**Product**
A hand-held push cleaner that dry-wipes the end faces of MPO fibre connectors.

**Who needs it, and why**
Data-centre technicians clean plugs before every connection. Swabs are slow, leave lint, and cannot reach a plug behind a full panel.

**What it must do**
- Clean a plug seated in an adapter, and also a loose plug, with one push of one hand.
- Offer a fresh dry surface each time, for at least 400 cleans.
- Click once per push when the clean is done.
- Show when the supply is running out. Nothing may come loose at the end.

**What it must fit**
- Adapter openings to IEC 61754-7: 9.6 to 9.7 × 5.1 mm, with a keyway for a key under 2.5 mm wide. It must not latch.
- Ferrule face 6.4 × 2.5 mm, 1 mm proud of its plug, flat or angled 8°. The fibre row is 2.75 mm wide.
- Guide pins 0.7 mm thick, 4.6 mm apart, up to 3.3 mm long.
- The ferrule's own spring gives 7.8 to 11.8 N. It must not be pushed back.
- Neighbouring plugs stay in: the first 35 mm of the tool must pass through 14 × 9 mm.

**Limits**
- At most 230 × 50 × 20 mm and 60 g, ready for the tool bag.
- Push of 20 N at most.
- Survives a 100 N shove, and being let go at full travel.
- Any attached cover survives a 10 N tug.
- Works after two years in a dusty tool bag.

**Business**
- 100,000 a year.
- Factory cost under 4 US dollars, packed.
- We mould, weld, bond, print and assemble in house, with a tool room and filtered-air benches. Suppliers offer machining, stamping, die casting, extrusion, springs, textiles, labels and electronics.

**Design reasoning**

**What one push has to do**

The wiping surface must cross a face 2.5 mm high, between two guide pins, at the end of a long thin reach. It must then be replaced without the user touching it. Four load cases follow:

- an ordinary push of up to 20 N
- a 100 N shove with the travel used up
- the moving parts flying forward when the user lets go
- a pull on the nozzle after the supply has ended

A stick with single pads needs 400 pads and a hand to change them. An open cassette wipes loose plugs well but cannot enter an adapter. I choose a woven polyester tape that runs down a nozzle, round a small head and back.

An 8 mm feed per push is over three times the face's height. Four metres of tape gives 4000 / 8 = 500 cleans. At 0.1 mm thick, on a 14 mm drum, that is a roll 26.6 mm across.

**Two reels side by side**

Stacking the reels on one axle would shorten the body. Two tape widths, three flanges, a 2.4 mm gear, the frame and the shells add up to about 18 mm of the 20 allowed, before any running gaps. The tape would also have to change level on its way to the nozzle, which loads one edge.

Side by side, with centres 39.7 mm apart, the tape stays on one level and the body is 17 mm thick. Clean tape runs along one side of a central blade and used tape returns along the other.

**Metering the tape with rollers, not with the reel**

The obvious drive turns the take-up reel by a fixed angle per push. But its roll grows from 7.5 to about 13.5 mm in radius, so a feed of 8 mm at the start becomes 14 mm at the end. The 60 layers would then last about 356 cleans, and a larger roll would cost tape and body size.

Instead, one roller sits on the slider and one on the frame. The push parts them by 8 mm, which draws 8 mm of tape over the head whatever the roll's size. On the return they close, and the take-up reel only has to wind in the slack.

A rack on the slider turns a 17-tooth, module 0.5 pinion by 8 / 4.25 rad, or 108°. Three sprung arms on the pinion rub inside the take-up drum. That angle would wind 14 mm on the empty drum, so the tape comes taut early and the arms slip. On the push a claw holds the reel and the arms slip the other way.

The ratchet has 60 teeth. One tooth of slack costs at most 1.4 mm of wipe on a full roll.

**Wiping between the pins**

The pins leave 4.6 − 0.7 = 3.9 mm between them. Tape and head are 3.4 mm wide, which covers the 2.75 mm fibre row and leaves 0.25 mm a side.

A rigid head would touch an 8° face along one edge only, so the head rocks on a round ridge. At rest its hooks bear in the tip and hold it square. A plug pushes it back 0.8 mm, which frees it to tilt.

The spring behind it has 0.4 mm wire, 19 coils and a rate of about 1.15 N/mm. Compressed by 5.0 mm, it gives just under 6 N, below the ferrule's 7.8 N.

**Getting into the port**

The acetal tip is 9.54 × 4.96 mm, with a 2.4 mm key and straight sides that give the adapter's hooks nothing to catch. Behind it the nozzle is 12 × 7.7 mm, so the first 40 mm of the tool passes between neighbours. The nozzle's tail runs 26 mm deep in the body's collar at rest, and 34 mm when pushed.

For loose plugs, a polypropylene cap on the tip forms a socket with a keyway. Its hinged cover keeps dust out. For a port, the cap comes off and parks on a rail at the collar.

**The hand's force, and the click**

The return spring gives about 7 N at rest and 11 N at full travel. Add 2 N for the slipping arms (8 N·mm / 4.25 mm), about 3 N of tape pull and about 1 N for the click. The push is then about 17 N.

The click comes from a 21 mm arm on the slider. A ramp in the frame's floor bends it 1.75 mm aside and drops it at 7.5 mm of the 8 mm travel.

At full travel the nozzle lands on two tongues of the frame, so a shove bypasses the slider. The front shell passes the force to the frame through two barbs. Each bears 50 N on about 0.7 × 5.3 mm, or 13 MPa.

**A throwaway tool made of mouldings**

A refillable tool needs a door, a cassette, and a user who threads tape round the head without soiling it. The cost aim decides for a sealed tool that is thrown away whole, with no screws.

At 100,000 a year everything but springs, tape and label is injection moulded:

- **Shells and nozzle:** ABS, with long cores for their rooms. The shells part at mid-height.
- **Frame halves:** clear polycarbonate, so that the supply roll shows through a window. Four studs are heat-staked.
- **Reels:** ABS. The take-up reel has one flange and needs no side cores. The supply reel has two flanges so that it can be wound on the bench, and pays for two side cores.
- **Slider, pinion, pawl, rollers, tip, head and plunger:** acetal, for sliding without grease and for sprung arms. Gates stay off the running faces.
- **Cap and cover:** polypropylene, for the living hinge, joined by ultrasonic welding.

The springs are coiled to order. The tape is bought slit to 3.4 mm, and the label is die-cut.

**Building it round the tape**

1. Clip the head to the plunger, then latch the plunger into the slider over its spring.
2. Fit the return spring, lay the slider in the frame base and add the rollers.
3. Anchor the tape in the supply reel with a melted bead, wind it on the bench, anchor its other end in the take-up reel, and push the pinion into the take-up drum.
4. Place the reels, lay the loop round head and rollers, and fit the pawl.
5. Stake the lid on.
6. Slide on the front shell, then snap on the nozzle, tip and rear shell.
7. Add the label, cycle the tool, and fit the welded cap.

**Check against the brief**

- **Adapter fit, no latching:** met at nominal size, 9.54 × 4.96 mm in 9.6 × 5.1 mm, with a 2.4 mm key where 2.5 mm is the limit. The smallest opening leaves only 0.06 mm in width, so the moulding tolerance is to be tested.
- **Pins and fibre row:** met, 3.4 mm over a 2.75 mm row and between 3.9 mm. Play lets the tape drift about 0.18 mm of the 0.25 mm a side. The pins' slots are 3.6 mm deep for 3.3 mm.
- **Flat and 8° faces:** met; the head has room for about 11°.
- **Ferrule not pushed back:** met, just under 6 N on a seated plug and (4.2 + 1.5) × 1.15 = 6.6 N at the head's full travel, against 7.8 N.
- **Room between neighbours:** met, 12 × 7.7 mm over 40 mm, where 14 × 9 mm over 35 mm is free.
- **Size:** met, 208 × 45 × 17 mm with the cap on, within 230 × 50 × 20 mm.
- **Mass:** met, 45 g for a limit of 60 g.
- **Port and loose plug, one hand:** provided for; to be tested. The nozzle has 0.18 mm of play a side, so the tip can swing 1.2 mm each way and needs some aim.
- **400 cleans, fresh surface:** 500 at the nominal feed; to be tested. The take-up can pull 14 / 7.5 = 1.9 N, close to what the supply's brake and the wrap friction resist, so some pushes may draw extra tape. If they do, the supply claw must brake harder. Each wipe also starts on the stretch where the last one ended, before fresh tape arrives, so its start misses the fresh surface. Moving the tape on by the head's 2.2 mm between cleans would need a further drive and leave 4000 / 10.2 = 392 cleans on this roll. I need your answer before release: may a wipe start on used tape if fresh tape follows in the same push?
- **Push under 20 N:** about 17 N by sum; to be tested.
- **One click per push:** to be tested.
- **Supply visible:** met, through the window. The reel's openings show the roll's edge shrink from 12 to 8 mm radius, where π(8² − 7²) / 0.1 = 471 mm remain, or about 59 cleans.
- **Nothing loose at the end:** a check claw stops the slider's roller from letting tape slide back; to be tested.
- **100 N shove:** to be tested. The tongues meet the nozzle on only 6.3 mm², or 16 MPa, and twice that if one takes it all.
- **Let go at full travel:** missed by estimate. I estimate up to 115 N on the slider's two clips. On 2.1 mm² that is 55 MPa, more than ABS takes in plain tension. This is the weakest joint. Before release, the slider's hard forward stop on the frame must get a soft buffer, which adds a part and may take some travel, and the clips must survive being let go. The model still has the hard stop, without the buffer.
- **10 N tug on the cover:** 3.4 MPa in the hinge; to be tested. A lip catches on the cap's far edge, and the thumb's force to free it is also to be tested.
- **Two years in a dusty bag:** to be tested. The friction arms relax, from an estimated 14 to 9 N·mm. There are no gaskets, only the closed frame, shells and cap.
- **Cost:** not costed, so the 4 US dollars aren't shown. Parts, tooling, assembly and packing must be priced before release. The throwaway layout, snaps, staking and the single-flange reel serve it.

design.py (build123d, millimetres) builds the pieces and their assembly, and ends with product, the parts list, where each made piece names the folder of its shop programs. Its other words: bodies: what moves as one, the first standing still; joins: how the copies of a body hold; joints: a tree, each at 0 in the pose drawn; after: joints that move first; holds_by: the pair that keeps a setting, or hand, or load; flexible: thin and springy; stops: copies that meet at the end of a range; couples: gears, screws, belts and cables; followers: pushed along until they touch; springs: their two ends; order: each copy with the way it comes from, and how far; show: about six seconds of the product at work; stands: false if it is held, hung or bolted down; comes_out: pulls right out; slings: cloth or cord fast to two bodies; in_place: wound, tied or threaded where it sits; limbs: a latch, tab or flap that bends as part of its piece; yearly: how many are made in a year; spec: the ratings, loads, sizes and flows of such a product; tools: tool points with their payload. Part 1 of 2:

FILE: design.py
from functools import cache
from math import acos, asin, atan2, cos, degrees, dist, pi, radians, sin, sqrt, tan

from build123d import *


# Push cleaner for MPO connectors. Pieces are built about the tool's axes: x along the nozzle, z = 0 at mid-height.
LENGTH, HALF = 208, 8.5
DRAFT, PLAY, FINE = 0.6, 0.1, 0.07  # play a side; FINE on tip and plunger, which are precision mouldings
PAST = 15  # the open rooms of hollow pieces run so far past their mouths
STROKE, HEAD_STROKE, TILT = 8, 1.5, 11

# Shells
REAR, REAR_R, FLANK = (21, -8.5), 21, 12
LOBE, LOBE_R, LOBE_END = (61, -8.5), 23.8, -48
BACK = REAR[1] + REAR_R
BACK_END, SHOULDER, FIN = 101, (110.5, -12), (123, 7.2)
WALL, SIDE_DRAFT, RIM_R, SEAM = 1.6, 1.5, 0.8, 0.12
COLLAR_R, COLLAR_FLAT, COLLAR_START, COLLAR_END = 8.4, 7.2, 108.5, 126
DISC, DISC_R, SEAM_R = (62.5, -8.5), 18, 20.5
DISC_BOW, DISC_AXIS, DISC_DEPTH, LABEL_T = 125, -10.5, 0.5, 0.1
WINDOW, WINDOW_L, WINDOW_W = (31.7, -8.5), 13, 6.5
SLOT, SLOT_L, SLOT_W = (51.5, -4.7), 1.8, 5.5
EYE_ANGLE, EYE_FOOT, EYE_TOP, EYE_OUT, EYE_BAR, EYE_HALF = 126, 6.8, 2.7, 2.8, 1.3, 1.8
RAIL_L, RAIL_W, RAIL_T, RAIL_GAP, RAIL_WEB = 11.5, 5, 1.2, 1.9, 2.3
CORE_ANGLE = FLANK + 1  # the rear shell's room opens this way, past its waist
# Half-heights of the crowned faces: x, then one height at each y of ACROSS
ACROSS = (-40, -24, -8.5, 0, 7, 14)
CROWN = [(-1, 0.5, 4.7, 5.9, 5.5, 4.6, 3.0), (9, 2.0, 6.4, 7.5, 7.1, 6.3, 4.7), (22, 3.0, 7.1, 8.2, 7.9, 7.1, 5.6),
         (42, 5.2, 7.7, 8.5, 8.2, 7.4, 5.7), (62, 6.0, 7.8, 8.5, 8.2, 7.4, 5.7), (82, 3.8, 7.0, 8.3, 8.2, 7.4, 5.7),
         (100, 0.5, 5.0, 7.7, 8.1, 7.2, 5.4), (112, -1.0, 3.4, 6.9, 7.5, 6.5, 4.4), (124, -2.0, 1.0, 4.5, 5.8, 4.4, 1.6)]
FRONT_ROOF = [(0, 4.6, 6.7, 7.4, 7.05, 6.4, 4.6), (62, 3.9, 6.05, 6.8, 6.45, 5.8, 4.0), (84, 2.4, 5.5, 6.55, 6.2, 5.55, 3.7),
              (110, -1.0, 2.8, 5.7, 5.9, 5.2, 3.0)]
REAR_ROOF = [(0, -1.2, 3.2, 4.5, 4.1, 3.1, 1.5), (9, 0.2, 4.9, 6.1, 5.7, 4.8, 3.1), (22, 1.8, 5.7, 6.8, 6.4, 5.7, 4.1),
             (46, 5.0, 6.45, 7.05, 6.65, 5.95, 4.35), (100, 6.0, 7.05, 7.65, 7.25, 6.55, 4.95)]

# Nozzle. Its tail runs two diameters deep in the collar's bore, and lands on the chassis's tongues
BORE_START, TONGUE_L, TONGUE_W, BORE_WALL = 91.3, 0.8, 6.6, 1.2
CASE_END = BORE_START - PLAY
NOZZLE_START, TAIL_END = CASE_END + TONGUE_L + STROKE, COLLAR_END + STROKE
NOZZLE_STEP, NOZZLE_SLIM, NOZZLE_END = 144, 158, 186
NOZZLE_R, NOZZLE_END_R, NOZZLE_FLAT, NOZZLE_END_FLAT = 6.5, 6, 5.2, 3.85
LINE_IN, LINE_DEPTH = 0.5, 0.2
MOUTH_R, MOUTH_FLAT, BORE_R, BORE_FLAT, SPIGOT_L, TIP_SNAP, TIP_ARM_W = 4.2, 2.7, 4.4, 3.5, 16, 167, 2.9
CLIP_X, CLIP_L, CLIP_HEEL, CLIP_H, CLIP_CATCH, CLIP_GAP = 109.5, 8, 1, 1.5, 0.7, 0.3  # the slider's two clips in the tail

# Tip and cap socket, IEC 61754-7 (MPO): a plug nose for an adapter opening of 9.6 to 9.7 x 5.1, with a key under 2.5 wide
TIP_START, TIP_END, TIP_W, TIP_H, LEAD_L, LEAD = 187, 198.3, 9.54, 4.96, 1, 0.4
KEY_W, KEY_H, KEY_START, KEY_END = 2.4, 0.8, 190.3, 196
SOCKET_W, SOCKET_H = 9.64, 5.1
CAP_END, CAP_HALF, CAP_KEY_SIDE, CAP_HINGE_SIDE, SLIT_THROAT = 206.1, 5.85, -4.3, 3.5, 2
COVER_START, COVER_HALF, COVER_W = 190.6, 6.4, 10.8
HINGE_L, HINGE_T, HINGE_HALF, FOOT_TOP = 1.5, 0.35, 4.2, 4.8
HINGE = (COVER_START - HINGE_L / 2, (COVER_W / 2 + FOOT_TOP) / 2)
WELD_RIB, LIP_L, LIP_W = (188, 0.6), 0.8, 5

# Head, for an MT ferrule (6.4 x 2.5, 1 proud of its plug; pins 0.7 at 4.6, 3.3 long at most)
FERRULE_W, FERRULE_PROUD, PIN_L, PIN_ROOM = 6.4, 1, 3.3, (1.2, 5.8)
HEAD_FACE, HEAD_W, PAD_L, PAD_T, LEG_T, TAIL_T, HOOK_L, RIDGE_R = TIP_END - 0.2, 3.4, 1.3, 2.2, 1.2, 0.8, 1.2, 0.4
POCKET_FLOOR, PIN_FLOOR = TIP_END - FERRULE_PROUD - 0.2, TIP_END - FERRULE_PROUD - PIN_L - 0.3
HEAD_STOP, ROCK, RETREAT = PIN_FLOOR - 1, HEAD_FACE - 2, HEAD_FACE - TIP_END + FERRULE_PROUD
PLUNGER_FRONT, PLUNGER_L, PLUNGER_T, FINGER_T, FINGER_W, WAIST_W = HEAD_STOP - HOOK_L - 0.7, 8, 2.7, 2, 1.5, 0.8
PLUNGER_BACK = PLUNGER_FRONT - PLUNGER_L
THROAT, GROOVE, PASSAGE = 1.55, 1.25, 2.6  # half-sizes in the tip: the tape's duct, and the groove for plunger and hooks
HEAD_SPRING = {"wire": 0.4, "outer": 2.6, "active_coils": 19, "free_length": 16.2, "fitted_length": 12}  # 6 N on a plug: 3.7 wipe, the rest bears the tape's pull
WELL_FLOOR, WELL_END, WELL_W, WELL_HALF = 121, 141, 2.75, 2.45  # the head spring's well in the slider
STEM_END, SHOULDER_X, SHOULDER_L = WELL_FLOOR + HEAD_SPRING["fitted_length"], WELL_END + HEAD_STROKE, 3
LATCH_X, LATCH_L, LATCH_Z, LATCH_T, LATCH_CATCH = 135, 2, WELL_HALF + PLAY, 1.1, 0.6

# Chassis and tape path
CASE, PLATE, BARB_TOP, BARB_FOOT, CASE_R = 5.2, 1.1, 7.5, 12, 15.6
FLOOR, DECK = PLATE - CASE, -2.1  # the slider runs between these levels, under the tape
SUPPLY, TAKE_UP, SUPPLY_R, TAKE_UP_R = (22, -7.1), (61, -14.5), 7, 7.5
AXLE_D, PIN_D, POST_D, ROLLER_R, ROLLER_RIM, ROLLER_TEETH, ROLLER_DEPTH = 3, 2, 2.2, 2.3, 2.8, 16, 0.35
TAPE_W, TAPE_T, TAPE_LENGTH, RUN, LANE = 3.4, 0.1, 4000, 1.6, 0.4  # clean tape runs out at y = RUN between two walls, used tape back at -RUN
WRAP, ROLL_REST = ROLLER_R + TAPE_T / 2, -TAPE_W / 2 - 0.25
FULL_R, USED_R = sqrt(SUPPLY_R ** 2 + TAPE_LENGTH * TAPE_T / pi), TAKE_UP_R + 3 * TAPE_T
ANCHOR_ANGLE, ANCHOR_W = 30, 0.9
MOVING_POST, FIXED_POST, RACK_KEEPER = (82.6, -RUN - WRAP), (86.9, -RUN - 3 * WRAP), (75.2, -8.4)
GUIDES = [(39, RUN + AXLE_D / 2 + PLAY), (45, RUN - AXLE_D / 2 - PLAY)]
STUDS, STUD_D, STAKE_D, STAKE_H = [SUPPLY, TAKE_UP, GUIDES[0], FIXED_POST], 1.6, 3.2, 0.6
FEET = [(15, 0), (15, -15), (34, 1), (34, -18), (57, -22), (57, 3)]
GATE_ROOM = 0.4  # over each gate's vestige

# Drive
MODULE, TEETH, BACKLASH, RACK_TEETH = 0.5, 17, 0.1, 9
PITCH_R = MODULE * TEETH / 2
RACK_Y, RACK_END, RACK_FRONT, RACK_BACK = TAKE_UP[1] + PITCH_R, 57, 83.5, -6.8
ARMS, ARM_T, ARM_END_T, ARM_R, ARM_SWEEP, ARM_FOOT = 3, 1.2, 0.85, 6.2, -95, -1.3  # the nibs lead while they wind, and so grip harder
SPOKE_T, NIB_R, SQUEEZE, DRUM_LEAD = 1.3, 0.7, 0.3, 0.55  # the clutch winds with 14 N mm (9 when aged) against a claw's 1.3, and slips on the push at 8
DRUM_WALL, FLANGE, FLANGE_T, REEL_TOP = 1, 1.9, 1.2, -FLOOR - GATE_ROOM - PLAY
HUB_R = AXLE_D / 2 + PLAY + DRUM_WALL
RATCHET_R, RATCHET_TEETH, RATCHET_DEPTH = 14, 60, 0.5
PAWL_ANGLE, PAWL_T, CLAW_L = -24, 2.1, 12
PAWL = Location(SUPPLY, PAWL_ANGLE)
PAWL_TAKE_UP = tuple((PAWL.inverse() * Location(TAKE_UP)).position)[:2]
PAWL_MIDDLE = PAWL_TAKE_UP[0] / 2
PAWL_PINS = [(PAWL_MIDDLE, 0), (PAWL_MIDDLE, 9)]
CLAWS = {"supply claw": (Location(), 1.2, PAWL_T, 0.3), "take-up claw": (Location(PAWL_TAKE_UP, 180), 0.8, 1.3, 0.2)}  # place, thickness, height, set
SLIDER_BACK, STEM, BLADE_START, BLADE_T, CHECK_T, CHECK_H = 79.5, 4.4, 91, 1.8, 0.8, 1.6
CLICK_Y, CLICK_L, CLICK_T, CLICK_AT, NIB_L, NIB_W, TRACK_DEPTH = -2.2, 21, 2.1, 7.5, 1.6, 0.9, 1
NIB = (SLIDER_BACK - CLICK_L, CLICK_Y - NIB_W / 2)  # the corner of its square face that leads the way back
SPRING_Y, SEAT_T, LUG_T, ROD_D = 5.2, 2.2, 2, 1.8
RETURN_SPRING = {"wire": 0.5, "outer": 4, "active_coils": 30, "free_length": 42, "fitted_length": 28}  # 6.9 to 10.9 N
LUG = CASE_END - PLATE - PLAY - LUG_T
SPRING_SEAT = LUG - RETURN_SPRING["fitted_length"]


def polar(centre, r, angle):
    return centre[0] + r * cos(radians(angle)), centre[1] + r * sin(radians(angle))


def rise(run):
    return run * tan(radians(DRAFT))


def block(x0, x1, y0, y1, z0, z1, taper=0):
    """A block that stands on z0 and narrows toward z1."""
    with BuildPart() as part:
        with BuildSketch(Plane(((x0 + x1) / 2, (y0 + y1) / 2, z0), (1, 0, 0), (0, 0, z1 - z0))):
            Rectangle(x1 - x0, y1 - y0)
        extrude(amount=abs(z1 - z0), taper=taper)
    return part.part


def post(at, d, z0, z1):
    """A drafted round post, d across at z0."""
    with BuildPart() as part:
        with BuildSketch(Plane((*at, z0), (1, 0, 0), (0, 0, z1 - z0))):
            Circle(d / 2)
        extrude(amount=abs(z1 - z0), taper=DRAFT)
    return part.part


def rod(x0, x1, y, d):
    with BuildPart() as part:
        with BuildSketch(Plane.YZ.offset(x0)):
            with Locations((y, 0)):
                Circle(d / 2)
        extrude(amount=x1 - x0)
    return part.part


def duct(x0, x1, wide, high, y=0, r=0):
    """A room along x that opens from x0 toward x1."""
    with BuildPart() as part:
        for x in (x0, x1):
            grow = rise(abs(x - x0))
            with BuildSketch(Plane.YZ.offset(x)):
                with Locations((y, 0)):
                    if r:
                        RectangleRounded(wide + 2 * grow, high + 2 * grow, r + grow)
                    else:
                        Rectangle(wide + 2 * grow, high + 2 * grow)
        loft(ruled=True)
    return part.part


def barrel(profile, plan, taper=0):
    """A round bar along x with two flats: profile lists (x, radius), plan lists (x, half-width)."""
    with BuildPart() as part:
        with BuildSketch():
            Polygon((profile[0][0], 0), (profile[-1][0], 0), *profile[::-1], align=None)
        revolve(axis=Axis.X)
        with BuildSketch():
            Polygon(*[(x, -y) for x, y in plan], *plan[::-1], align=None)
        extrude(amount=HALF + 1, both=True, taper=taper, mode=Mode.INTERSECT)
    return part.part


def vault(rows, ruled=False):
    """All that lies under a crowned face."""
    with BuildPart() as part:
        for x, *heights in rows:
            with BuildSketch(Plane.YZ.offset(x)):
                with BuildLine():
                    top = Spline(*zip(ACROSS, heights))
                    Polyline(top @ 1, (ACROSS[-1], -4), (ACROSS[0], -4), top @ 0)
                make_face()
        loft(ruled=ruled)
    return part.part


def body_plan():
    with BuildSketch() as plan:
        with BuildLine():
            Polyline(SHOULDER, (SHOULDER[0] + 1, 0), (FIN[0], 0), FIN, (BACK_END, BACK), (REAR[0], BACK))
            rear = CenterArc(REAR, REAR_R, 90, 180 + FLANK)
            lobe = CenterArc(LOBE, LOBE_R, -160, 160 + LOBE_END, mode=Mode.PRIVATE)
            flank = IntersectingLine(rear @ 1, rear % 1, lobe)
            ThreePointArc(flank @ 1, polar(LOBE, LOBE_R, -90), lobe @ 1)
            TangentArc(lobe @ 1, SHOULDER, tangent=lobe % 1)
        make_face()
        for corner, r in ((flank @ 1, 4), ((BACK_END, BACK), 40), (SHOULDER, 1.5)):
            fillet(plan.vertices().sort_by_distance(Vector(corner))[0], r)
    return plan.sketch


@cache
def body():
    with BuildPart() as part:
        extrude(body_plan(), HALF + 1, taper=SIDE_DRAFT)
        add(vault(CROWN), mode=Mode.INTERSECT)
        crown = part.faces().filter_by(lambda f: f.center().Z > CASE).sort_by(SortBy.AREA)[-1]
        fillet([e for e in crown.edges() if e.center().X < SHOULDER[0] + 2 or e.center().Y > 5], RIM_R)
        mirror(about=Plane.XY)
    return part.part


def behind_seam(gap):
    """The rear shell's side of the seam, which runs round the disc and opens toward both faces."""
    apex = DISC[0] - SEAM_R
    turn = (LOBE[0], DISC[1] - sqrt(SEAM_R ** 2 - (DISC[0] - LOBE[0]) ** 2))
    with BuildPart() as part:
        with BuildSketch():
            with BuildLine():
                Polyline(turn, (LOBE[0], -45), (-10, -45), (-10, 25), (REAR[0], 25), (REAR[0], 10), (apex, 1.2), (apex, DISC[1]))
                RadiusArc((apex, DISC[1]), turn, -SEAM_R)
            make_face()
            offset(amount=gap, kind=Kind.INTERSECTION)
        extrude(amount=HALF + 1, both=True, taper=DRAFT if gap < 0 else -DRAFT)
    return part.part


def disc_layer(r, depth, thickness):
    """A round layer that follows the crown, with its underside at depth."""
    with BuildPart() as part:
        with BuildSketch(Plane.YZ.offset(DISC[0])):
            with Locations((DISC_AXIS, HALF - DISC_BOW)):
                Circle(DISC_BOW - depth + thickness)
                Circle(DISC_BOW - depth, mode=Mode.SUBTRACT)
        extrude(amount=r + 1, both=True)
        with Locations((*DISC, HALF)):
            Cylinder(r, HALF, mode=Mode.INTERSECT)
    return part.part


@cache
def front_outside():
    with BuildPart() as part:
        add(barrel([(COLLAR_START - 5, COLLAR_R - 3), (COLLAR_START + 1, COLLAR_R), (COLLAR_END - 5, COLLAR_R), (COLLAR_END, COLLAR_R - 0.6)],
                   [(BACK_END, COLLAR_FLAT), (COLLAR_END - 3, COLLAR_FLAT), (COLLAR_END + 1, COLLAR_FLAT - 0.6)], SIDE_DRAFT))
        add(body())
        add(behind_seam(SEAM / 2), mode=Mode.SUBTRACT)
        # T-rail on which the cap is parked by its slit
        with Locations((SHOULDER[0] + RAIL_L / 2 - 1, -COLLAR_FLAT, 0)):
            Box(RAIL_L, 2 * RAIL_GAP + PLAY, RAIL_WEB)
        with BuildSketch():
            with Locations((SHOULDER[0] + RAIL_L / 2 - 0.5, -COLLAR_FLAT - RAIL_GAP - RAIL_T / 2)):
                RectangleRounded(RAIL_L, RAIL_T, RAIL_T / 3)
        extrude(amount=RAIL_W / 2, both=True, taper=SIDE_DRAFT)
        add(disc_layer(DISC_R + PLAY, DISC_DEPTH, 2), mode=Mode.SUBTRACT)
        with Locations(SLOT):
            Box(SLOT_L, SLOT_W, 3 * HALF, mode=Mode.SUBTRACT)
    return part.part


@cache
def front_room():
    low, back = LOBE[1] - LOBE_R + WALL, BACK - 1.1
    with BuildPart() as part:
        with BuildSketch():
            add(body_plan())
            offset(amount=-WALL)
            Polygon((0, low - 1), (LOBE[0], low), (LOBE[0], BACK), (0, BACK), align=None)
            Polygon((0, low - 2), (COLLAR_START, low - 2), (COLLAR_START, back - rise(COLLAR_START)), (0, back), align=None, mode=Mode.INTERSECT)
        extrude(amount=HALF)
        add(vault(FRONT_ROOF, ruled=True), mode=Mode.INTERSECT)
        mirror(about=Plane.XY)
        for x, y, wide, high in ((COLLAR_START, 7.6, 2.5, 7.5), (COLLAR_START + 7, 7, 1.1, 6.5)):  # cores out the fin beside the collar
            with BuildSketch(Plane.YZ.offset(x)):
                with Locations((y, 0)):
                    Rectangle(wide, high)
        loft()
        add(collar_bore(BORE_WALL), mode=Mode.SUBTRACT)
    return part.part


def collar_bore(wall=0):
    grown = [(x, wall + PLAY + rise(x - COLLAR_END)) for x in (BORE_START, COLLAR_END + PAST)]
    return barrel([(x, NOZZLE_R + g) for x, g in grown], [(x, NOZZLE_FLAT + g) for x, g in grown])


def make_front_shell():
    with BuildPart() as part:
        add(front_outside())
        add([front_room(), collar_bore()], mode=Mode.SUBTRACT)
    return part.part


@cache
def rear_outside():
    with BuildPart() as part:
        add(body())
        add(behind_seam(-SEAM / 2), mode=Mode.INTERSECT)
        with BuildSketch() as eye:  # strap eye
            with Locations(Location(polar(REAR, REAR_R, EYE_ANGLE), EYE_ANGLE - 90)):
                Polygon((-EYE_FOOT, -WALL), (EYE_FOOT, -WALL), (EYE_TOP, EYE_OUT), (-EYE_TOP, EYE_OUT), align=None)
                fillet(eye.vertices().sort_by_distance((*polar(REAR, 2 * REAR_R, EYE_ANGLE), 0))[:2], 1.5)
                Polygon((-3.5, -0.5), (3.5, -0.5), (1.9, EYE_OUT - EYE_BAR), (-1.9, EYE_OUT - EYE_BAR), align=None, mode=Mode.SUBTRACT)
        extrude(amount=EYE_HALF, both=True)
        with Locations(WINDOW):
            Box(WINDOW_L, WINDOW_W, 3 * HALF, mode=Mode.SUBTRACT)
    return part.part


@cache
def rear_room():
    r, reach, low = REAR_R - WALL - 0.1, 75, LOBE[1] - LOBE_R + WALL
    upper, lower = polar(REAR, r, CORE_ANGLE + DRAFT + 90), polar(REAR, r, FLANK - 90)
    far = polar(lower, reach, FLANK)
    with BuildPart() as part:
        with BuildSketch():
            with Locations(REAR):
                Circle(r)
            with Locations(LOBE):
                Circle(LOBE_R - WALL)
            Polygon(lower, far, polar(upper, reach, CORE_ANGLE + DRAFT), upper, align=None)
            Polygon((LOBE[0], low), (far[0], low), far, LOBE, align=None)
        extrude(amount=HALF)
        add(vault(REAR_ROOF, ruled=True).rotate(Axis((*REAR, 0), (0, 0, 1)), CORE_ANGLE), mode=Mode.INTERSECT)
        mirror(about=Plane.XY)
    return part.part


def make_rear_shell():
    with BuildPart() as part:
        add(rear_outside())
        add(rear_room(), mode=Mode.SUBTRACT)
    return part.part


def make_label():
    return disc_layer(DISC_R - 2 * PLAY, DISC_DEPTH, LABEL_T)


def case_plan():
    top, waist = SUPPLY[1] + CASE_R, degrees(asin((TAKE_UP[1] - SUPPLY[1] + CASE_R) / CASE_R))
    with BuildSketch() as plan:
        with BuildLine():
            rear = CenterArc(SUPPLY, CASE_R, 90, 180)
            lobe = CenterArc(TAKE_UP, CASE_R, waist - 180, 130 - waist)
            Line(rear @ 1, lobe @ 0)
            Polyline(lobe @ 1, (82, -18.5), (CASE_END, -13.4), (CASE_END, top), rear @ 0)
        make_face()
    return plan.sketch


def case_room():
    """The inside of the chassis, with the gap that the slider leaves by."""
    with BuildPart() as part:
        with BuildSketch(Plane.XY.offset(-FLOOR)):
            add(case_plan())
            offset(amount=-PLATE)
        extrude(amount=2 * FLOOR, taper=DRAFT)
        add(block(CASE_END - 3, CASE_END + 1, -STEM - 2 * PLAY, STEM + 2 * PLAY, -FLOOR, FLOOR, DRAFT))
    return part.part


def pane_hollow():
    (x, y), long, wide = WINDOW, WINDOW_L / 2 - PLAY - PLATE, WINDOW_W / 2 - PLAY - PLATE
    return block(x - long + 0.7, x + long, y - wide, y + wide, -FLOOR, BARB_TOP - PLATE, DRAFT)

def case_half(rim):
    """A chassis half from its rim up, with feet, a tongue that sits in the collar, and the window pane and barb that the shells snap on."""
    (wx, wy), (sx, sy) = WINDOW, SLOT
    pane, barb, catch = (WINDOW_L / 2 - PLAY, WINDOW_W / 2 - PLAY), SLOT_L / 2 - PLAY, BARB_TOP
    with BuildPart() as part:
        with BuildSketch(Plane.XY.offset(rim)):
            add(case_plan())
        extrude(amount=CASE - rim, taper=DRAFT)
        chamfer(part.edges().group_by(Axis.Z)[-1], 0.4)
        add(block(CASE_END - 1, CASE_END + TONGUE_L, -TONGUE_W / 2, TONGUE_W / 2, -FLOOR, CASE))
        with BuildSketch(Plane.XZ.offset(-wy)):
            Polygon((wx - pane[0], CASE), (wx + pane[0], CASE), (wx + pane[0], catch), (wx - pane[0] + 2.5, catch), (wx - pane[0], catch - 1), align=None)
        extrude(amount=pane[1], both=True)
        add(pane_hollow(), mode=Mode.SUBTRACT)
        with BuildSketch(Plane.XZ.offset(-sy)):  # the barb takes the hand's push, and its long foot spreads it
            Polygon((sx - barb, CASE), (sx + BARB_FOOT, CASE), (sx + barb, CASE + PLATE), (sx + barb, catch - 0.7), (sx - barb + 0.4, catch), (sx - barb, catch), align=None)
        extrude(amount=SLOT_W / 2 - PLAY, both=True)
        for at in FEET:
            room = rear_room() if at[0] < DISC[0] - SEAM_R else front_room()
            add(post(at, PIN_D, CASE, HALF) & Pos(Z=-PLAY / 2) * room)
    return part.part


def make_chassis_lid():
    """The base's studs are staked over it. Two bosses bear on the reels' hubs, and a pin holds the rack down"""
    with BuildPart() as part:
        add(case_half(-FLOOR))
        add([post(at, 2 * HUB_R, -FLOOR, REEL_TOP + PLAY) for at in (SUPPLY, TAKE_UP)])
        add(post(RACK_KEEPER, PIN_D, -FLOOR, DECK + PLAY))
        with Locations(*STUDS):
            Cylinder(STUD_D / 2 + PLAY, 2 * HALF, mode=Mode.SUBTRACT)
    return part.part


def click_track():
    """A hollow in the floor round a ramp. On the push the nib climbs the ramp, drops off its square end and strikes the ledge;
    on the return it passes on the ramp's other side"""
    ledge = NIB_W + PLAY / 2
    with BuildPart() as part:
        with BuildSketch(Plane.XY.offset(FLOOR)):
            with Locations((NIB[0] - CLICK_AT, NIB[1])):
                Polygon((-2.6, -2.1), (CLICK_AT + 0.5, -2.1), (CLICK_AT + 0.5, 2), (-PLAY, 2), (-PLAY, ledge), (-2.6, ledge), align=None)
                Polygon((0, -0.85), (1.4, -0.7), (3.2, 0.4), (1.8, 0.7), (0, -0.35), align=None, mode=Mode.SUBTRACT)
        extrude(amount=-TRACK_DEPTH)
    return part.part


def make_chassis_base(staked=True):
    """A tray with the axles, tape guides, fixed metering post and the slider's guides"""
    top, rib_end, track = -FLOOR, SLIDER_BACK - STROKE - 0.4, click_track().bounding_box()
    slot = (SPRING_Y - ROD_D / 2 - PLAY, SPRING_Y + ROD_D / 2 + PLAY)
    with BuildPart() as part:
        add(case_half(FLOOR).mirror(Plane.XY))
        add(block(track.min.X - PLATE, track.max.X + PLATE, track.min.Y - PLATE, track.max.Y + PLATE, -CASE, -CASE - TRACK_DEPTH))
        add([case_room(), click_track()], mode=Mode.SUBTRACT)
        add([post(at, AXLE_D, FLOOR, REEL_TOP + PLAY) for at in (SUPPLY, TAKE_UP)] + [post(at, AXLE_D, FLOOR, top) for at in GUIDES])
        add(post(TAKE_UP, AXLE_D + 1.6, FLOOR, FLOOR + GATE_ROOM - PLAY))  # the pinion's thrust face
        add([post(FIXED_POST, POST_D + 1.2, FLOOR, DECK), post(FIXED_POST, POST_D, DECK, top)])
        add([PAWL * post(at, d, z0, z1) for at in PAWL_PINS for d, z0, z1 in ((AXLE_D, FLOOR, FLANGE), (PIN_D, FLANGE, top - PLAY))])
        head = (STAKE_D, STAKE_H) if staked else (STUD_D, STAKE_H * (STAKE_D / STUD_D) ** 2)
        for z, (d, high) in ((REEL_TOP, (STUD_D, CASE - REEL_TOP)), (CASE, head)):
            with BuildSketch(Plane.XY.offset(z)):
                with Locations(*STUDS):
                    Circle(d / 2)
            extrude(amount=high)
        # ribs under the used roll; the last one guides the rack
        with BuildSketch(Plane.XY.offset(FLOOR)):
            with Locations(TAKE_UP):
                with PolarLocations((TAKE_UP_R + CASE_R - 1.5) / 2, 5, 180, 180, endpoint=True):
                    Rectangle(CASE_R - TAKE_UP_R + 0.5, PLATE)
        extrude(amount=ROLL_REST - FLOOR)
        add(block(RACK_END - STROKE + 1, rib_end, RACK_BACK + PLAY, RACK_BACK + PLAY + PLATE, FLOOR, ROLL_REST))
        # wall between the used roll and the clean tape
        add(block(GUIDES[1][0], rib_end, RUN - LANE - PLATE, RUN - LANE, FLOOR, top - PLAY, DRAFT))
        # spring seat, slotted for the slider's rod
        add(block(SPRING_SEAT - SEAT_T, SPRING_SEAT, slot[0] - PLATE, SUPPLY[1] + CASE_R - 0.5, FLOOR, FLANGE, DRAFT))
        add(block(SPRING_SEAT - SEAT_T - 1, SPRING_SEAT + 1, *slot, -ROD_D / 2 - PLAY, top, -DRAFT), mode=Mode.SUBTRACT)
    return part.part


def ratchet(r, teeth, depth, hand=1):
    """Saw teeth that run free clockwise, or the other way with hand -1."""
    tooth = ((r, -0.2), (r, 0), (r - depth, 0))
    with BuildSketch() as wheel:
        Polygon(*[polar((0, 0), at, hand * (k + lag) * 360 / teeth) for k in range(teeth) for at, lag in tooth][::hand], align=None)
    return wheel.sketch


def drum_room(drum_r, lead=0):
    """The inside of a drum; lead widens its mouth."""
    bore, foot, roof = drum_r - DRUM_WALL, ROLL_REST + PLAY, REEL_TOP - DRUM_WALL
    wall = ((bore + lead, -CASE), (bore + lead, foot), (bore, foot + 0.6), (bore, roof))
    with BuildPart() as part:
        with BuildSketch(Plane.XZ):
            Polygon((HUB_R, roof), (HUB_R - rise(roof + CASE), -CASE), *[(r - rise(z - foot), z) for r, z in wall], align=None)
        revolve(axis=Axis.Z)
    return part.part


def reel(drum_r, hub_foot, lead=0):
    """A drum under a ratchet flange. The tape's end comes up through a slot in the flange, and is melted into a bead there"""
    with BuildPart() as part:
        with BuildSketch(Plane.XY.offset(FLANGE)):
            add(ratchet(RATCHET_R, RATCHET_TEETH, RATCHET_DEPTH))
            with PolarLocations(drum_r + PLAY + ANCHOR_W / 2, 1, ANCHOR_ANGLE):
                Rectangle(ANCHOR_W, TAPE_W + 2 * PLAY, mode=Mode.SUBTRACT)
        extrude(amount=FLANGE_T)
        add([post((0, 0), 2 * drum_r, FLANGE, z) for z in (REEL_TOP, ROLL_REST + PLAY)])
        Cylinder(HUB_R, 2 * FLANGE, mode=Mode.SUBTRACT)
        add(post((0, 0), 2 * HUB_R, REEL_TOP, hub_foot))
        add(drum_room(drum_r, lead), mode=Mode.SUBTRACT)
        Cylinder(HUB_R - DRUM_WALL, 2 * CASE, mode=Mode.SUBTRACT)
    return part.part


def tape_room():
    """Between the supply reel's flanges, which open a little toward their rims."""
    with BuildPart() as part:
        with BuildSketch(Plane.XZ):
            far, wide = SUPPLY_R + 2 * PAST, FLANGE + 1
            Polygon((SUPPLY_R, -FLANGE), (far, -wide), (far, wide), (SUPPLY_R, FLANGE), align=None)
        revolve(axis=Axis.Z)
    return part.part


def make_supply_reel():
    """A spool with two flanges, wound before it goes in; the roll shows through their openings"""
    with BuildPart() as part:
        add([post((0, 0), 2 * SUPPLY_R, 0, -FLANGE), post((0, 0), 2 * (RATCHET_R - RATCHET_DEPTH), -FLANGE, -FLANGE - FLANGE_T)])
        add([drum_room(SUPPLY_R), post((0, 0), 2 * HUB_R, -CASE, CASE)], mode=Mode.SUBTRACT)
        add(reel(SUPPLY_R, FLOOR + PLAY))
        with BuildSketch():
            with PolarLocations((SUPPLY_R + RATCHET_R - 1) / 2, 6):
                RectangleRounded(RATCHET_R - SUPPLY_R - 3, 5, 1.5)
        extrude(amount=CASE, both=True, mode=Mode.SUBTRACT)
        add(tape_room(), mode=Mode.SUBTRACT)
    return part.part


def make_take_up_reel():
    return reel(TAKE_UP_R, FLANGE, DRUM_LEAD)


def make_pinion():
    """Turned by the rack; its arms wind the take-up reel on the return, and slip on the push and once the tape is taut.
    Spokes and arms stand 0.8 above the rack"""
    base, root, tip = PITCH_R * cos(radians(20)), PITCH_R - 1.25 * MODULE, PITCH_R + MODULE
    involute = lambda r: tan(acos(base / r)) - acos(base / r)
    half = lambda r: degrees((pi * MODULE / 2 - BACKLASH / 2) / (2 * PITCH_R) + involute(PITCH_R) - involute(r))
    foot, top = FLOOR + GATE_ROOM, REEL_TOP - DRUM_WALL - 2 * PLAY
    with BuildPart() as part:
        with BuildSketch(Plane.XY.offset(foot)):
            with BuildLine():
                for k in range(TEETH):
                    a, pitch = 90 + k * 360 / TEETH, 360 / TEETH
                    flanks = [ThreePointArc(*[polar((0, 0), r, a + side * half(r)) for r in (base, PITCH_R, tip)]) for side in (-1, 1)]
                    Line(flanks[0] @ 1, flanks[1] @ 1)
                    Polyline(flanks[1] @ 0, polar((0, 0), root, a + half(base)), polar((0, 0), root, a + pitch - half(base)), polar((0, 0), base, a + pitch - half(base)))
            make_face()
        extrude(amount=ARM_FOOT - foot)
        # spokes and friction arms, whose nibs press on the inside of the take-up drum
        with BuildSketch(Plane.XY.offset(ARM_FOOT)) as arms:
            for a in range(0, 360, 360 // ARMS):
                with BuildLine():
                    outer, inner = [ThreePointArc(*[polar((0, 0), ARM_R - t, a + k * ARM_SWEEP / 2) for k, t in enumerate(depths)])
                                    for depths in ((0, 0, 0), (ARM_T, ARM_T - PLAY, ARM_END_T))]
                    Line(outer @ 0, inner @ 0)
                    Line(outer @ 1, inner @ 1)
                make_face()
            with PolarLocations(ARM_R / 2, ARMS):
                Rectangle(ARM_R - PLAY, SPOKE_T)
            fillet(arms.vertices().filter_by(lambda v: abs(dist((v.X, v.Y), (0, 0)) - ARM_R + ARM_T) < PLAY), 0.6)
            with PolarLocations(TAKE_UP_R - DRUM_WALL + SQUEEZE - NIB_R - PLAY / 4, ARMS, ARM_SWEEP):
                Circle(NIB_R)
        extrude(amount=top - ARM_FOOT)
        add(post((0, 0), 2 * HUB_R, ARM_FOOT, FLANGE - PLAY))
        add(post((0, 0), 2 * HUB_R + 0.6, FLANGE - PLAY, CASE), mode=Mode.SUBTRACT)
        Cylinder(HUB_R - DRUM_WALL, 2 * CASE, mode=Mode.SUBTRACT)
    return part.part


def make_pawl():
    """Two claws: one keeps the take-up reel from turning back, the stout one brakes the supply reel with 8 N mm"""
    arm, root = RATCHET_R + 0.3, RATCHET_R - RATCHET_DEPTH
    with BuildPart() as part:
        with BuildSketch(Plane.XY.offset(FLANGE)):
            with Locations((PAWL_MIDDLE, PAWL_TAKE_UP[1] / 2)):
                Rectangle(4, 2 * (CLAW_L + 1.6) - PAWL_TAKE_UP[1])
        extrude(amount=PAWL_T)
        for place, thick, high, preset in CLAWS.values():
            with BuildSketch(Plane.XY.offset(FLANGE)):
                with Locations(place):
                    Polygon((root - preset, 0.03), (arm + thick, 0.03), (arm + thick, CLAW_L), (PAWL_MIDDLE, CLAW_L),
                            (PAWL_MIDDLE, CLAW_L + 1.6), (arm, CLAW_L + 1.6), (arm, 1.6), align=None)
            extrude(amount=high)
        with Locations(*PAWL_PINS):
            Cylinder(PIN_D / 2 + 0.05, 2 * CASE, mode=Mode.SUBTRACT)
    return part.part


def make_roller():
    """One on the slider and one on the base: as they part, a stroke's length of tape is drawn over the head.
    Its flutes grip the used tape, and its flange is a ratchet for the slider's check claw"""
    with BuildPart() as part:
        with BuildSketch(Plane.XY.offset(FLANGE)):
            add(ratchet(ROLLER_R, ROLLER_TEETH, 0.25))
        extrude(amount=DECK + PLAY - FLANGE)
        with BuildSketch(Plane.XY.offset(FLANGE)):
            add(ratchet(ROLLER_RIM, ROLLER_TEETH, ROLLER_DEPTH, -1))
        extrude(amount=-FLOOR - GATE_ROOM - FLANGE)
        Cylinder(POST_D / 2 + PLAY, 2 * CASE, mode=Mode.SUBTRACT)
    return part.part


def spring_well():
    return duct(WELL_FLOOR, WELL_END + PAST, WELL_W, WELL_W)


def check_window(top):
    return block(MOVING_POST[0] - 0.2, BLADE_START, -RUN - 0.2, 0.2, FLOOR, top)


def make_slider():
    """Carries rack, click arm, moving metering post and spring rod; its nose sits in the nozzle's tail and houses the head spring"""
    low, top, lug_y, flat = FLOOR + PLAY, -FLOOR - PLAY, SPRING_Y + RETURN_SPRING["outer"] / 2 - 0.3, BORE_FLAT - PLAY
    pitch, shield, window, heel = pi * MODULE, RUN + LANE, LATCH_X - LATCH_L - HEAD_STROKE - 0.5, CLIP_X - CLIP_HEEL
    with BuildPart() as part:
        # nose, cut to the nozzle's bore
        add([block(NOZZLE_START, WELL_END, -flat, flat, DECK, low), block(NOZZLE_START, window, -BLADE_T / 2, BLADE_T / 2, DECK, CASE, DRAFT)])
        add(nozzle_bore(PLAY), mode=Mode.INTERSECT)
        with BuildSketch(Plane.XY.offset(DECK)):
            with Locations(((WELL_FLOOR - 1 + WELL_END) / 2, 0)):
                RectangleRounded(WELL_END - WELL_FLOOR + 1, 2 * WELL_HALF, 0.5)
        extrude(amount=WELL_HALF - DECK, taper=DRAFT)
        add([spring_well(), block(window, LATCH_X + CLIP_GAP + 3 * PLAY, -1.3, 1.3, 0, CASE)], mode=Mode.SUBTRACT)
        # two clips point back into the tail's windows; a pull on the nozzle spreads them, until their heels bear in its bore
        with BuildSketch(Plane.XY.offset(DECK)):
            Polygon((CLIP_X, flat - 0.5), (CLIP_X + CLIP_L, flat - 0.5), (CLIP_X + CLIP_L, flat - 0.2), (CLIP_X, flat + CLIP_CATCH), align=None)
            mirror(about=Plane.XZ)
        extrude(amount=-CLIP_H)
        for y0, y1, y2 in ((1.1, 2.1, STEM), (-1.1, -2.1, -STEM)):
            add([block(heel, CLIP_X + CLIP_L, *sorted((y0, y1)), FLOOR, DECK), block(heel - 1, heel, *sorted((y0, y2)), FLOOR, DECK)], mode=Mode.SUBTRACT)
        # plate, rack and click arm
        with BuildSketch(Plane.XY.offset(low)):
            Polygon((RACK_END, RACK_BACK), (RACK_END, RACK_Y + 1.25 * MODULE), (RACK_FRONT, RACK_Y + 1.25 * MODULE), (RACK_FRONT, RACK_BACK), (LUG, -STEM),
                    (NOZZLE_START, -STEM), (NOZZLE_START, STEM), (LUG + LUG_T, STEM), (LUG + LUG_T, lug_y), (SLIDER_BACK, lug_y), (SLIDER_BACK, RACK_BACK), align=None)
            with Locations(*[(TAKE_UP[0] + (k - 1.5) * pitch, RACK_Y) for k in range(RACK_TEETH)]):
                half = lambda y: pitch / 4 - BACKLASH / 4 + y * tan(radians(20))
                Polygon(*[(side * half(y), y) for side, y in ((-1, -MODULE), (1, -MODULE), (1, 1.25 * MODULE), (-1, 1.25 * MODULE))], align=None)
            with Locations((SLIDER_BACK, CLICK_Y)):
                Rectangle(CLICK_L + NIB_L, CLICK_T, align=(Align.MAX, Align.CENTER))
        extrude(amount=DECK - low)
        add([check_window(DECK), block(SLIDER_BACK, LUG, shield + 1, lug_y, FLOOR, DECK)], mode=Mode.SUBTRACT)
        with BuildSketch(Plane.XY.offset(low)):
            with Locations(NIB):
                Polygon((0, 0), (0, NIB_W), (-0.5, NIB_W), (-NIB_L, 0), align=None)
        extrude(amount=-TRACK_DEPTH)
        # the blade and a low wall keep clean and used tape apart; the shield keeps the return spring off the tape, and slides under the lid
        add([block(BLADE_START, NOZZLE_START + 1, -BLADE_T / 2, BLADE_T / 2, DECK, top, DRAFT), block(SLIDER_BACK, BLADE_START + 1, 0.3, RUN - LANE, DECK, FLANGE - PLAY, DRAFT)])
        add([block(SPRING_SEAT - SEAT_T, LUG + LUG_T, shield, shield + 1, DECK, z, DRAFT) for z in (low, top)])
        add([block(LUG, LUG + LUG_T, shield, lug_y, DECK, top, DRAFT), rod(SPRING_SEAT - SEAT_T - 1, LUG + 1, SPRING_Y, ROD_D)])
        add(post(MOVING_POST, POST_D, DECK, top))
        # the check claw lets the roller turn with the feed only: when the tape ends, it cannot slide back, and holds the nozzle in
        x, tip = MOVING_POST[0] + 0.03, MOVING_POST[1] + ROLLER_RIM - ROLLER_DEPTH - PLAY
        with BuildSketch(Plane.XY.offset(FLANGE)):
            Polygon((x, tip), (x + 1.5, -PLAY - CHECK_T), (BLADE_START + 1, -PLAY - CHECK_T), (BLADE_START + 1, -PLAY), (x, -PLAY), align=None)
        extrude(amount=CHECK_H)
    return part.part


def nozzle_bore(play=0):
    """From the rear, as far as the step on which the tip snaps."""
    ends = (NOZZLE_START - PAST, TIP_SNAP)
    wide = [(x, BORE_FLAT - play + rise(NOZZLE_START - x)) for x in (ends[0], NOZZLE_STEP)]
    slim = [(x, MOUTH_FLAT + rise(TIP_SNAP - x)) for x in (NOZZLE_STEP + 4, ends[1])]
    return barrel([(x, BORE_R - play + rise(TIP_SNAP - x)) for x in ends], wide + slim)


def tip_seat(x0, x1, play=0, taper=0):
    """The taper in the nozzle's mouth."""
    return barrel(*[[(x, size - play + rise(x - NOZZLE_END)) for x in (x0, x1)] for size in (MOUTH_R, MOUTH_FLAT)], taper)


def nozzle_half(stout, slim):
    """The tail tapers as the collar's bore does."""
    tail = stout - rise(TAIL_END - NOZZLE_START)
    with BuildSketch() as half:
        with BuildLine():
            Polyline((NOZZLE_SLIM, slim), (NOZZLE_END, slim), (NOZZLE_END, 0), (NOZZLE_START, 0), (NOZZLE_START, tail), (TAIL_END, stout), (NOZZLE_STEP, stout))
            Bezier((NOZZLE_STEP, stout), (NOZZLE_STEP + 2, stout), (NOZZLE_STEP + 1, slim), (NOZZLE_SLIM, slim))
        make_face()
    return half.sketch


def nozzle_line():
    """A fine step along both edges of the key side's flat."""
    with BuildPart() as part:
        with BuildSketch():
            add(nozzle_half(HALF, HALF))
            add(nozzle_half(NOZZLE_FLAT - LINE_IN, NOZZLE_END_FLAT - LINE_IN), mode=Mode.SUBTRACT)
        extrude(amount=HALF, both=True)
        with BuildSketch():
            add(nozzle_half(NOZZLE_R - LINE_DEPTH, NOZZLE_END_R - LINE_DEPTH))
        revolve(axis=Axis.X, mode=Mode.SUBTRACT)
    return part.part.mirror(Plane.XZ)


def make_nozzle():
    with BuildPart() as part:
        with BuildSketch():
            add(nozzle_half(NOZZLE_R, NOZZLE_END_R))
        revolve(axis=Axis.X)
        with BuildSketch():
            add(nozzle_half(NOZZLE_FLAT, NOZZLE_END_FLAT))
            mirror(about=Plane.XZ)
        extrude(amount=HALF, both=True, mode=Mode.INTERSECT)
        fillet([e for e in part.edges() if e.bounding_box().size.X > 1 and abs(e.center().Z) > 1 and abs(e.center().Y) > 1], 0.9)
        windows = block(CLIP_X - CLIP_GAP, CLIP_X + CLIP_L, -HALF, HALF, DECK - CLIP_H - 0.2, DECK + 0.2)
        add([nozzle_bore(), tip_seat(TIP_SNAP, NOZZLE_END + 1), windows, nozzle_line()], mode=Mode.SUBTRACT)
    return part.part


def tip_rooms():
    """From the rear, the tape's duct and the plunger's groove. From the front, the duct's end, which guides the tape's edges
    up to the ferrule, two slots for the guide pins, and a flared pocket that centres the ferrule."""
    tape, pocket = (2 * THROAT, TAPE_W + PLAY), (2 * THROAT + 2 * PLAY, FERRULE_W + 0.15)
    rear = duct(HEAD_STOP, TIP_SNAP - PAST, *tape) + duct(HEAD_STOP, TIP_SNAP - PAST, 2 * GROOVE, 2 * PASSAGE)
    with BuildPart() as front:
        add([duct(HEAD_STOP, TIP_END, *tape), duct(PIN_FLOOR, TIP_END, *PIN_ROOM), duct(POCKET_FLOOR, TIP_END, *pocket)])
        for x, flare in ((TIP_END - 0.4, 0), (TIP_END, 0.5), (TIP_END + PAST, 1)):
            with BuildSketch(Plane.YZ.offset(x)):
                Rectangle(pocket[0] + PLAY / 2, pocket[1] + flare)
        loft(ruled=True)
    return rear, front.part

def make_tip():
    """The keyed nose, chamfered all round; its straight sides keep the adapter's hooks from latching. A long spigot seats in the nozzle."""
    spigot, barb, lead = NOZZLE_END - SPIGOT_L, TIP_SNAP - PLAY, TIP_END - LEAD_L
    with BuildPart() as part:
        add(barrel([(NOZZLE_END, TIP_W / 2 + 0.35), (lead, TIP_W / 2 + 0.35), (TIP_END, TIP_W / 2 - 0.1)],
                   [(NOZZLE_END - 1, TIP_H / 2), (lead, TIP_H / 2), (TIP_END + LEAD_L, TIP_H / 2 - 2 * LEAD)], DRAFT))
        with BuildSketch(Plane.XZ):
            side = [(NOZZLE_END, TIP_W / 2), (lead, TIP_W / 2), (TIP_END, TIP_W / 2 - LEAD)]
            Polygon(*[(x, -z) for x, z in side], *side[::-1], align=None)
        extrude(amount=TIP_H, both=True, mode=Mode.INTERSECT)
        with BuildSketch(Plane.XZ.offset(TIP_H / 2 + KEY_H)):
            with Locations(((KEY_START + KEY_END) / 2, 0)):
                SlotOverall(KEY_END - KEY_START, KEY_W)
        extrude(amount=-KEY_H - PLAY)
        add(barrel([(x, NOZZLE_END_R) for x in (NOZZLE_END, TIP_START)], [(x, NOZZLE_END_FLAT - 0.05) for x in (NOZZLE_END - 1, TIP_START + 1)], DRAFT))
        add(tip_seat(spigot, NOZZLE_END, 0.03))
        # two arms, whose barbs snap behind the step in the nozzle
        arm = MOUTH_R - rise(NOZZLE_END - TIP_SNAP) - PLAY / 2
        add(barrel([(barb - 2, arm - 0.2), (barb - 0.4, BORE_R - PLAY / 2), (barb, BORE_R - PLAY / 2), (barb, arm), (spigot + 1, arm)], [(x, TIP_ARM_W / 2) for x in (barb - 3, spigot + 2)]))
        add(tip_rooms(), mode=Mode.SUBTRACT)
    return part.part


def make_head():
    """Presses the tape on the ferrule between the guide pins, and rocks on its ridge to lie flat on a face of 8 degrees.
    Its legs clip into the plunger's waist; at rest their hooks bear in the tip and set it square"""
    gap, tail, pad = FINGER_W / 2 + PLAY, HEAD_STOP - HOOK_L, HEAD_FACE - PAD_L
    with BuildPart() as part:
        with BuildSketch():
            Polygon((tail, -TAIL_T / 2), (pad, -LEG_T / 2), (pad, LEG_T / 2), (tail, TAIL_T / 2), align=None)
        extrude(amount=PASSAGE, both=True)
        with BuildSketch(Plane.XZ):
            Polygon((pad, gap), (pad, HEAD_W / 2), (HEAD_STOP, HEAD_W / 2), (HEAD_STOP, PASSAGE - PLAY), (tail, PASSAGE - PLAY), (tail, gap),
                    (HEAD_STOP - 0.3, WAIST_W / 2 + PLAY / 2), (HEAD_STOP, WAIST_W / 2 + PLAY / 2), (HEAD_STOP, gap), align=None)
            mirror(about=Plane.XZ)
        extrude(amount=LEG_T, both=True, mode=Mode.INTERSECT)
        with BuildSketch():
            with Locations((HEAD_FACE - PAD_L / 2, 0)):
                RectangleRounded(PAD_L, PAD_T, 0.3)
            with Locations((ROCK + 0.6, 0)):
                SlotCenterToCenter(1.2, 2 * RIDGE_R)
        extrude(amount=HEAD_W / 2, both=True)
        with BuildSketch(Plane.XZ):  # lead-ins for the guide pins
            Polygon((HEAD_FACE - 0.4, HEAD_W / 2), (HEAD_FACE, HEAD_W / 2 - PLAY), (HEAD_FACE, HEAD_W / 2), align=None)
            mirror(about=Plane.XZ)
        extrude(amount=PAD_T, both=True, mode=Mode.SUBTRACT)
    return part.part


def ridge_seat():
    with BuildPart() as part:
        with BuildSketch():
            with Locations((ROCK + PLAY + PAST / 2, 0)):
                SlotCenterToCenter(PAST, 2 * (RIDGE_R + PLAY))
        extrude(amount=FINGER_W, both=True)
    return part.part


def make_plunger():
    """Brings the head spring's force to the head's ridge. Its stem enters the slider's well, where a latch keeps it;
    its blade parts clean and used tape, and its front slides in the tip's groove"""
    stem, waist, blade, top = HEAD_SPRING["outer"] / 2, HEAD_STOP + 2 * PLAY, PASSAGE - 0.4, LATCH_Z + LATCH_T
    with BuildPart() as part:
        with BuildSketch(Plane.XZ):
            Polygon((SHOULDER_X, -blade), (PLUNGER_BACK, -blade), (PLUNGER_BACK, blade), (SHOULDER_X + SHOULDER_L + 2, blade), (SHOULDER_X + SHOULDER_L, top),
                    (LATCH_X - LATCH_L, top), (LATCH_X - LATCH_L, LATCH_Z + PLAY), (LATCH_X - 0.4, WELL_HALF - LATCH_CATCH), (LATCH_X, WELL_HALF - LATCH_CATCH),
                    (LATCH_X, LATCH_Z), (SHOULDER_X, LATCH_Z), align=None)
        extrude(amount=BLADE_T / 2, both=True)
        add(block(STEM_END, SHOULDER_X + 1, -stem, stem, -stem, stem))
        add(duct(PLUNGER_FRONT, PLUNGER_BACK, 2 * (GROOVE - FINE), 2 * (PASSAGE - FINE)))
        for x0, x1, thick, wide in ((PLUNGER_BACK, PLUNGER_FRONT, PLUNGER_T, HEAD_W), (PLUNGER_BACK, ROCK, FINGER_T, WAIST_W), (waist, ROCK + RIDGE_R, FINGER_T, FINGER_W)):
            with BuildSketch():
                with Locations(((x0 + x1) / 2, 0)):
                    RectangleRounded(x1 - x0, thick, 0.2)
            extrude(amount=wide / 2, both=True)
        add(ridge_seat(), mode=Mode.SUBTRACT)
    return part.part


def cap_rooms():
    """The socket from the rear, the socket and keyway from the front, and the slit whose throat catches behind the tip's key."""
    waist, key_y = KEY_END - KEY_W / 2, -SOCKET_H / 2 - 0.3
    rear = duct(waist, TIP_START - PAST, SOCKET_H, SOCKET_W, r=0.4)
    front = duct(waist, CAP_END + PAST, SOCKET_H, SOCKET_W, r=0.4) + duct(waist, CAP_END + PAST, 1.1, KEY_W + 0.2, key_y)
    with BuildPart() as mouth:
        for x, flare in ((CAP_END - 0.8, 0), (CAP_END, 0.8), (CAP_END + PAST, 1.2)):
            with BuildSketch(Plane.YZ.offset(x)):
                RectangleRounded(SOCKET_H + flare, SOCKET_W + flare, 0.4 + flare / 2)
        loft(ruled=True)
    with BuildPart() as slit:
        with BuildSketch(Plane.XZ.offset(SOCKET_H / 2 - 0.5)):
            with Locations(((KEY_START + KEY_END) / 2, 0)):
                SlotOverall(KEY_END - KEY_START + 0.2, KEY_W + 0.2)
            Polygon((TIP_START - 0.2, -KEY_W / 2 - 0.2), (TIP_START + 1.2, -SLIT_THROAT / 2), (KEY_START + 1, -SLIT_THROAT / 2),
                    (KEY_START + 1, SLIT_THROAT / 2), (TIP_START + 1.2, SLIT_THROAT / 2), (TIP_START - 0.2, KEY_W / 2 + 0.2), align=None)
        extrude(amount=PAST + 5)
    return rear, front + mouth.part, slit.part


def weld_rib():
    """Locates the cover's foot on the cap, and directs the weld"""
    x, high = WELD_RIB
    with BuildPart() as part:
        with BuildSketch():
            with Locations((x, CAP_HINGE_SIDE - PLAY)):
                Trapezoid(1, high, 70, align=(Align.CENTER, Align.MIN))
        extrude(amount=HINGE_HALF, both=True)
    return part.part


def make_guide_cap():
    with BuildPart() as part:
        with BuildSketch():
            Polygon((TIP_START, CAP_KEY_SIDE), (CAP_END, CAP_KEY_SIDE), (CAP_END, CAP_HINGE_SIDE), (TIP_START, CAP_HINGE_SIDE), align=None)
        extrude(amount=CAP_HALF, both=True, taper=DRAFT)
        fillet([e for e in part.edges().filter_by(Axis.X) if abs(e.center().Z) > 1], 1.6)
        add(weld_rib())
        add(cap_rooms(), mode=Mode.SUBTRACT)
    return part.part


def make_cap_cover():
    """An L on a living hinge. It is moulded shut and apart from the cap, and its foot is welded on"""
    inner, outer, lid, foot_end = CAP_HINGE_SIDE + PLAY, COVER_W / 2, CAP_END, COVER_START - HINGE_L
    with BuildPart() as part:
        with BuildSketch():
            Polygon((COVER_START, inner), (lid, inner), (lid, -outer), (LENGTH, -outer), (LENGTH, outer), (COVER_START, outer), align=None)
        extrude(amount=COVER_HALF, both=True, taper=DRAFT)
        for side, r in ((-1, 2.5), (1, 0.7)):
            fillet([e for e in part.edges().filter_by(Axis.X) if abs(e.center().Z) > COVER_HALF - PLAY and side * e.center().Y > outer - 0.2], r)
        with BuildSketch() as hinge:
            web = FOOT_TOP - HINGE_T
            Polygon((TIP_START, CAP_HINGE_SIDE), (foot_end, CAP_HINGE_SIDE), (foot_end, web), (COVER_START + 1, web), (COVER_START + 1, FOOT_TOP), (TIP_START, FOOT_TOP), align=None)
            fillet([hinge.vertices().sort_by_distance(Vector(at))[0] for at in ((foot_end, web), (TIP_START, FOOT_TOP))], 0.4)
        extrude(amount=HINGE_HALF, both=True)
        add(weld_rib(), mode=Mode.SUBTRACT)
        with BuildSketch():  # lip that catches over the cap's corner
            Polygon((lid + PLAY, -outer + PLAY / 2), (lid + PLAY, CAP_KEY_SIDE - PLAY), (lid - LIP_L, CAP_KEY_SIDE - 0.3), (lid - LIP_L, -outer + PLAY / 2), align=None)
        extrude(amount=LIP_W / 2, both=True)
    return part.part


def coil(spring):
    with BuildPart() as part:
        with BuildSketch():
            Circle(spring["outer"] / 2)
            Circle(spring["outer"] / 2 - spring["wire"], mode=Mode.SUBTRACT)
        extrude(amount=spring["fitted_length"])
    return part.part


def make_return_spring():
    return coil(RETURN_SPRING)


def make_head_spring():
    return coil(HEAD_SPRING)
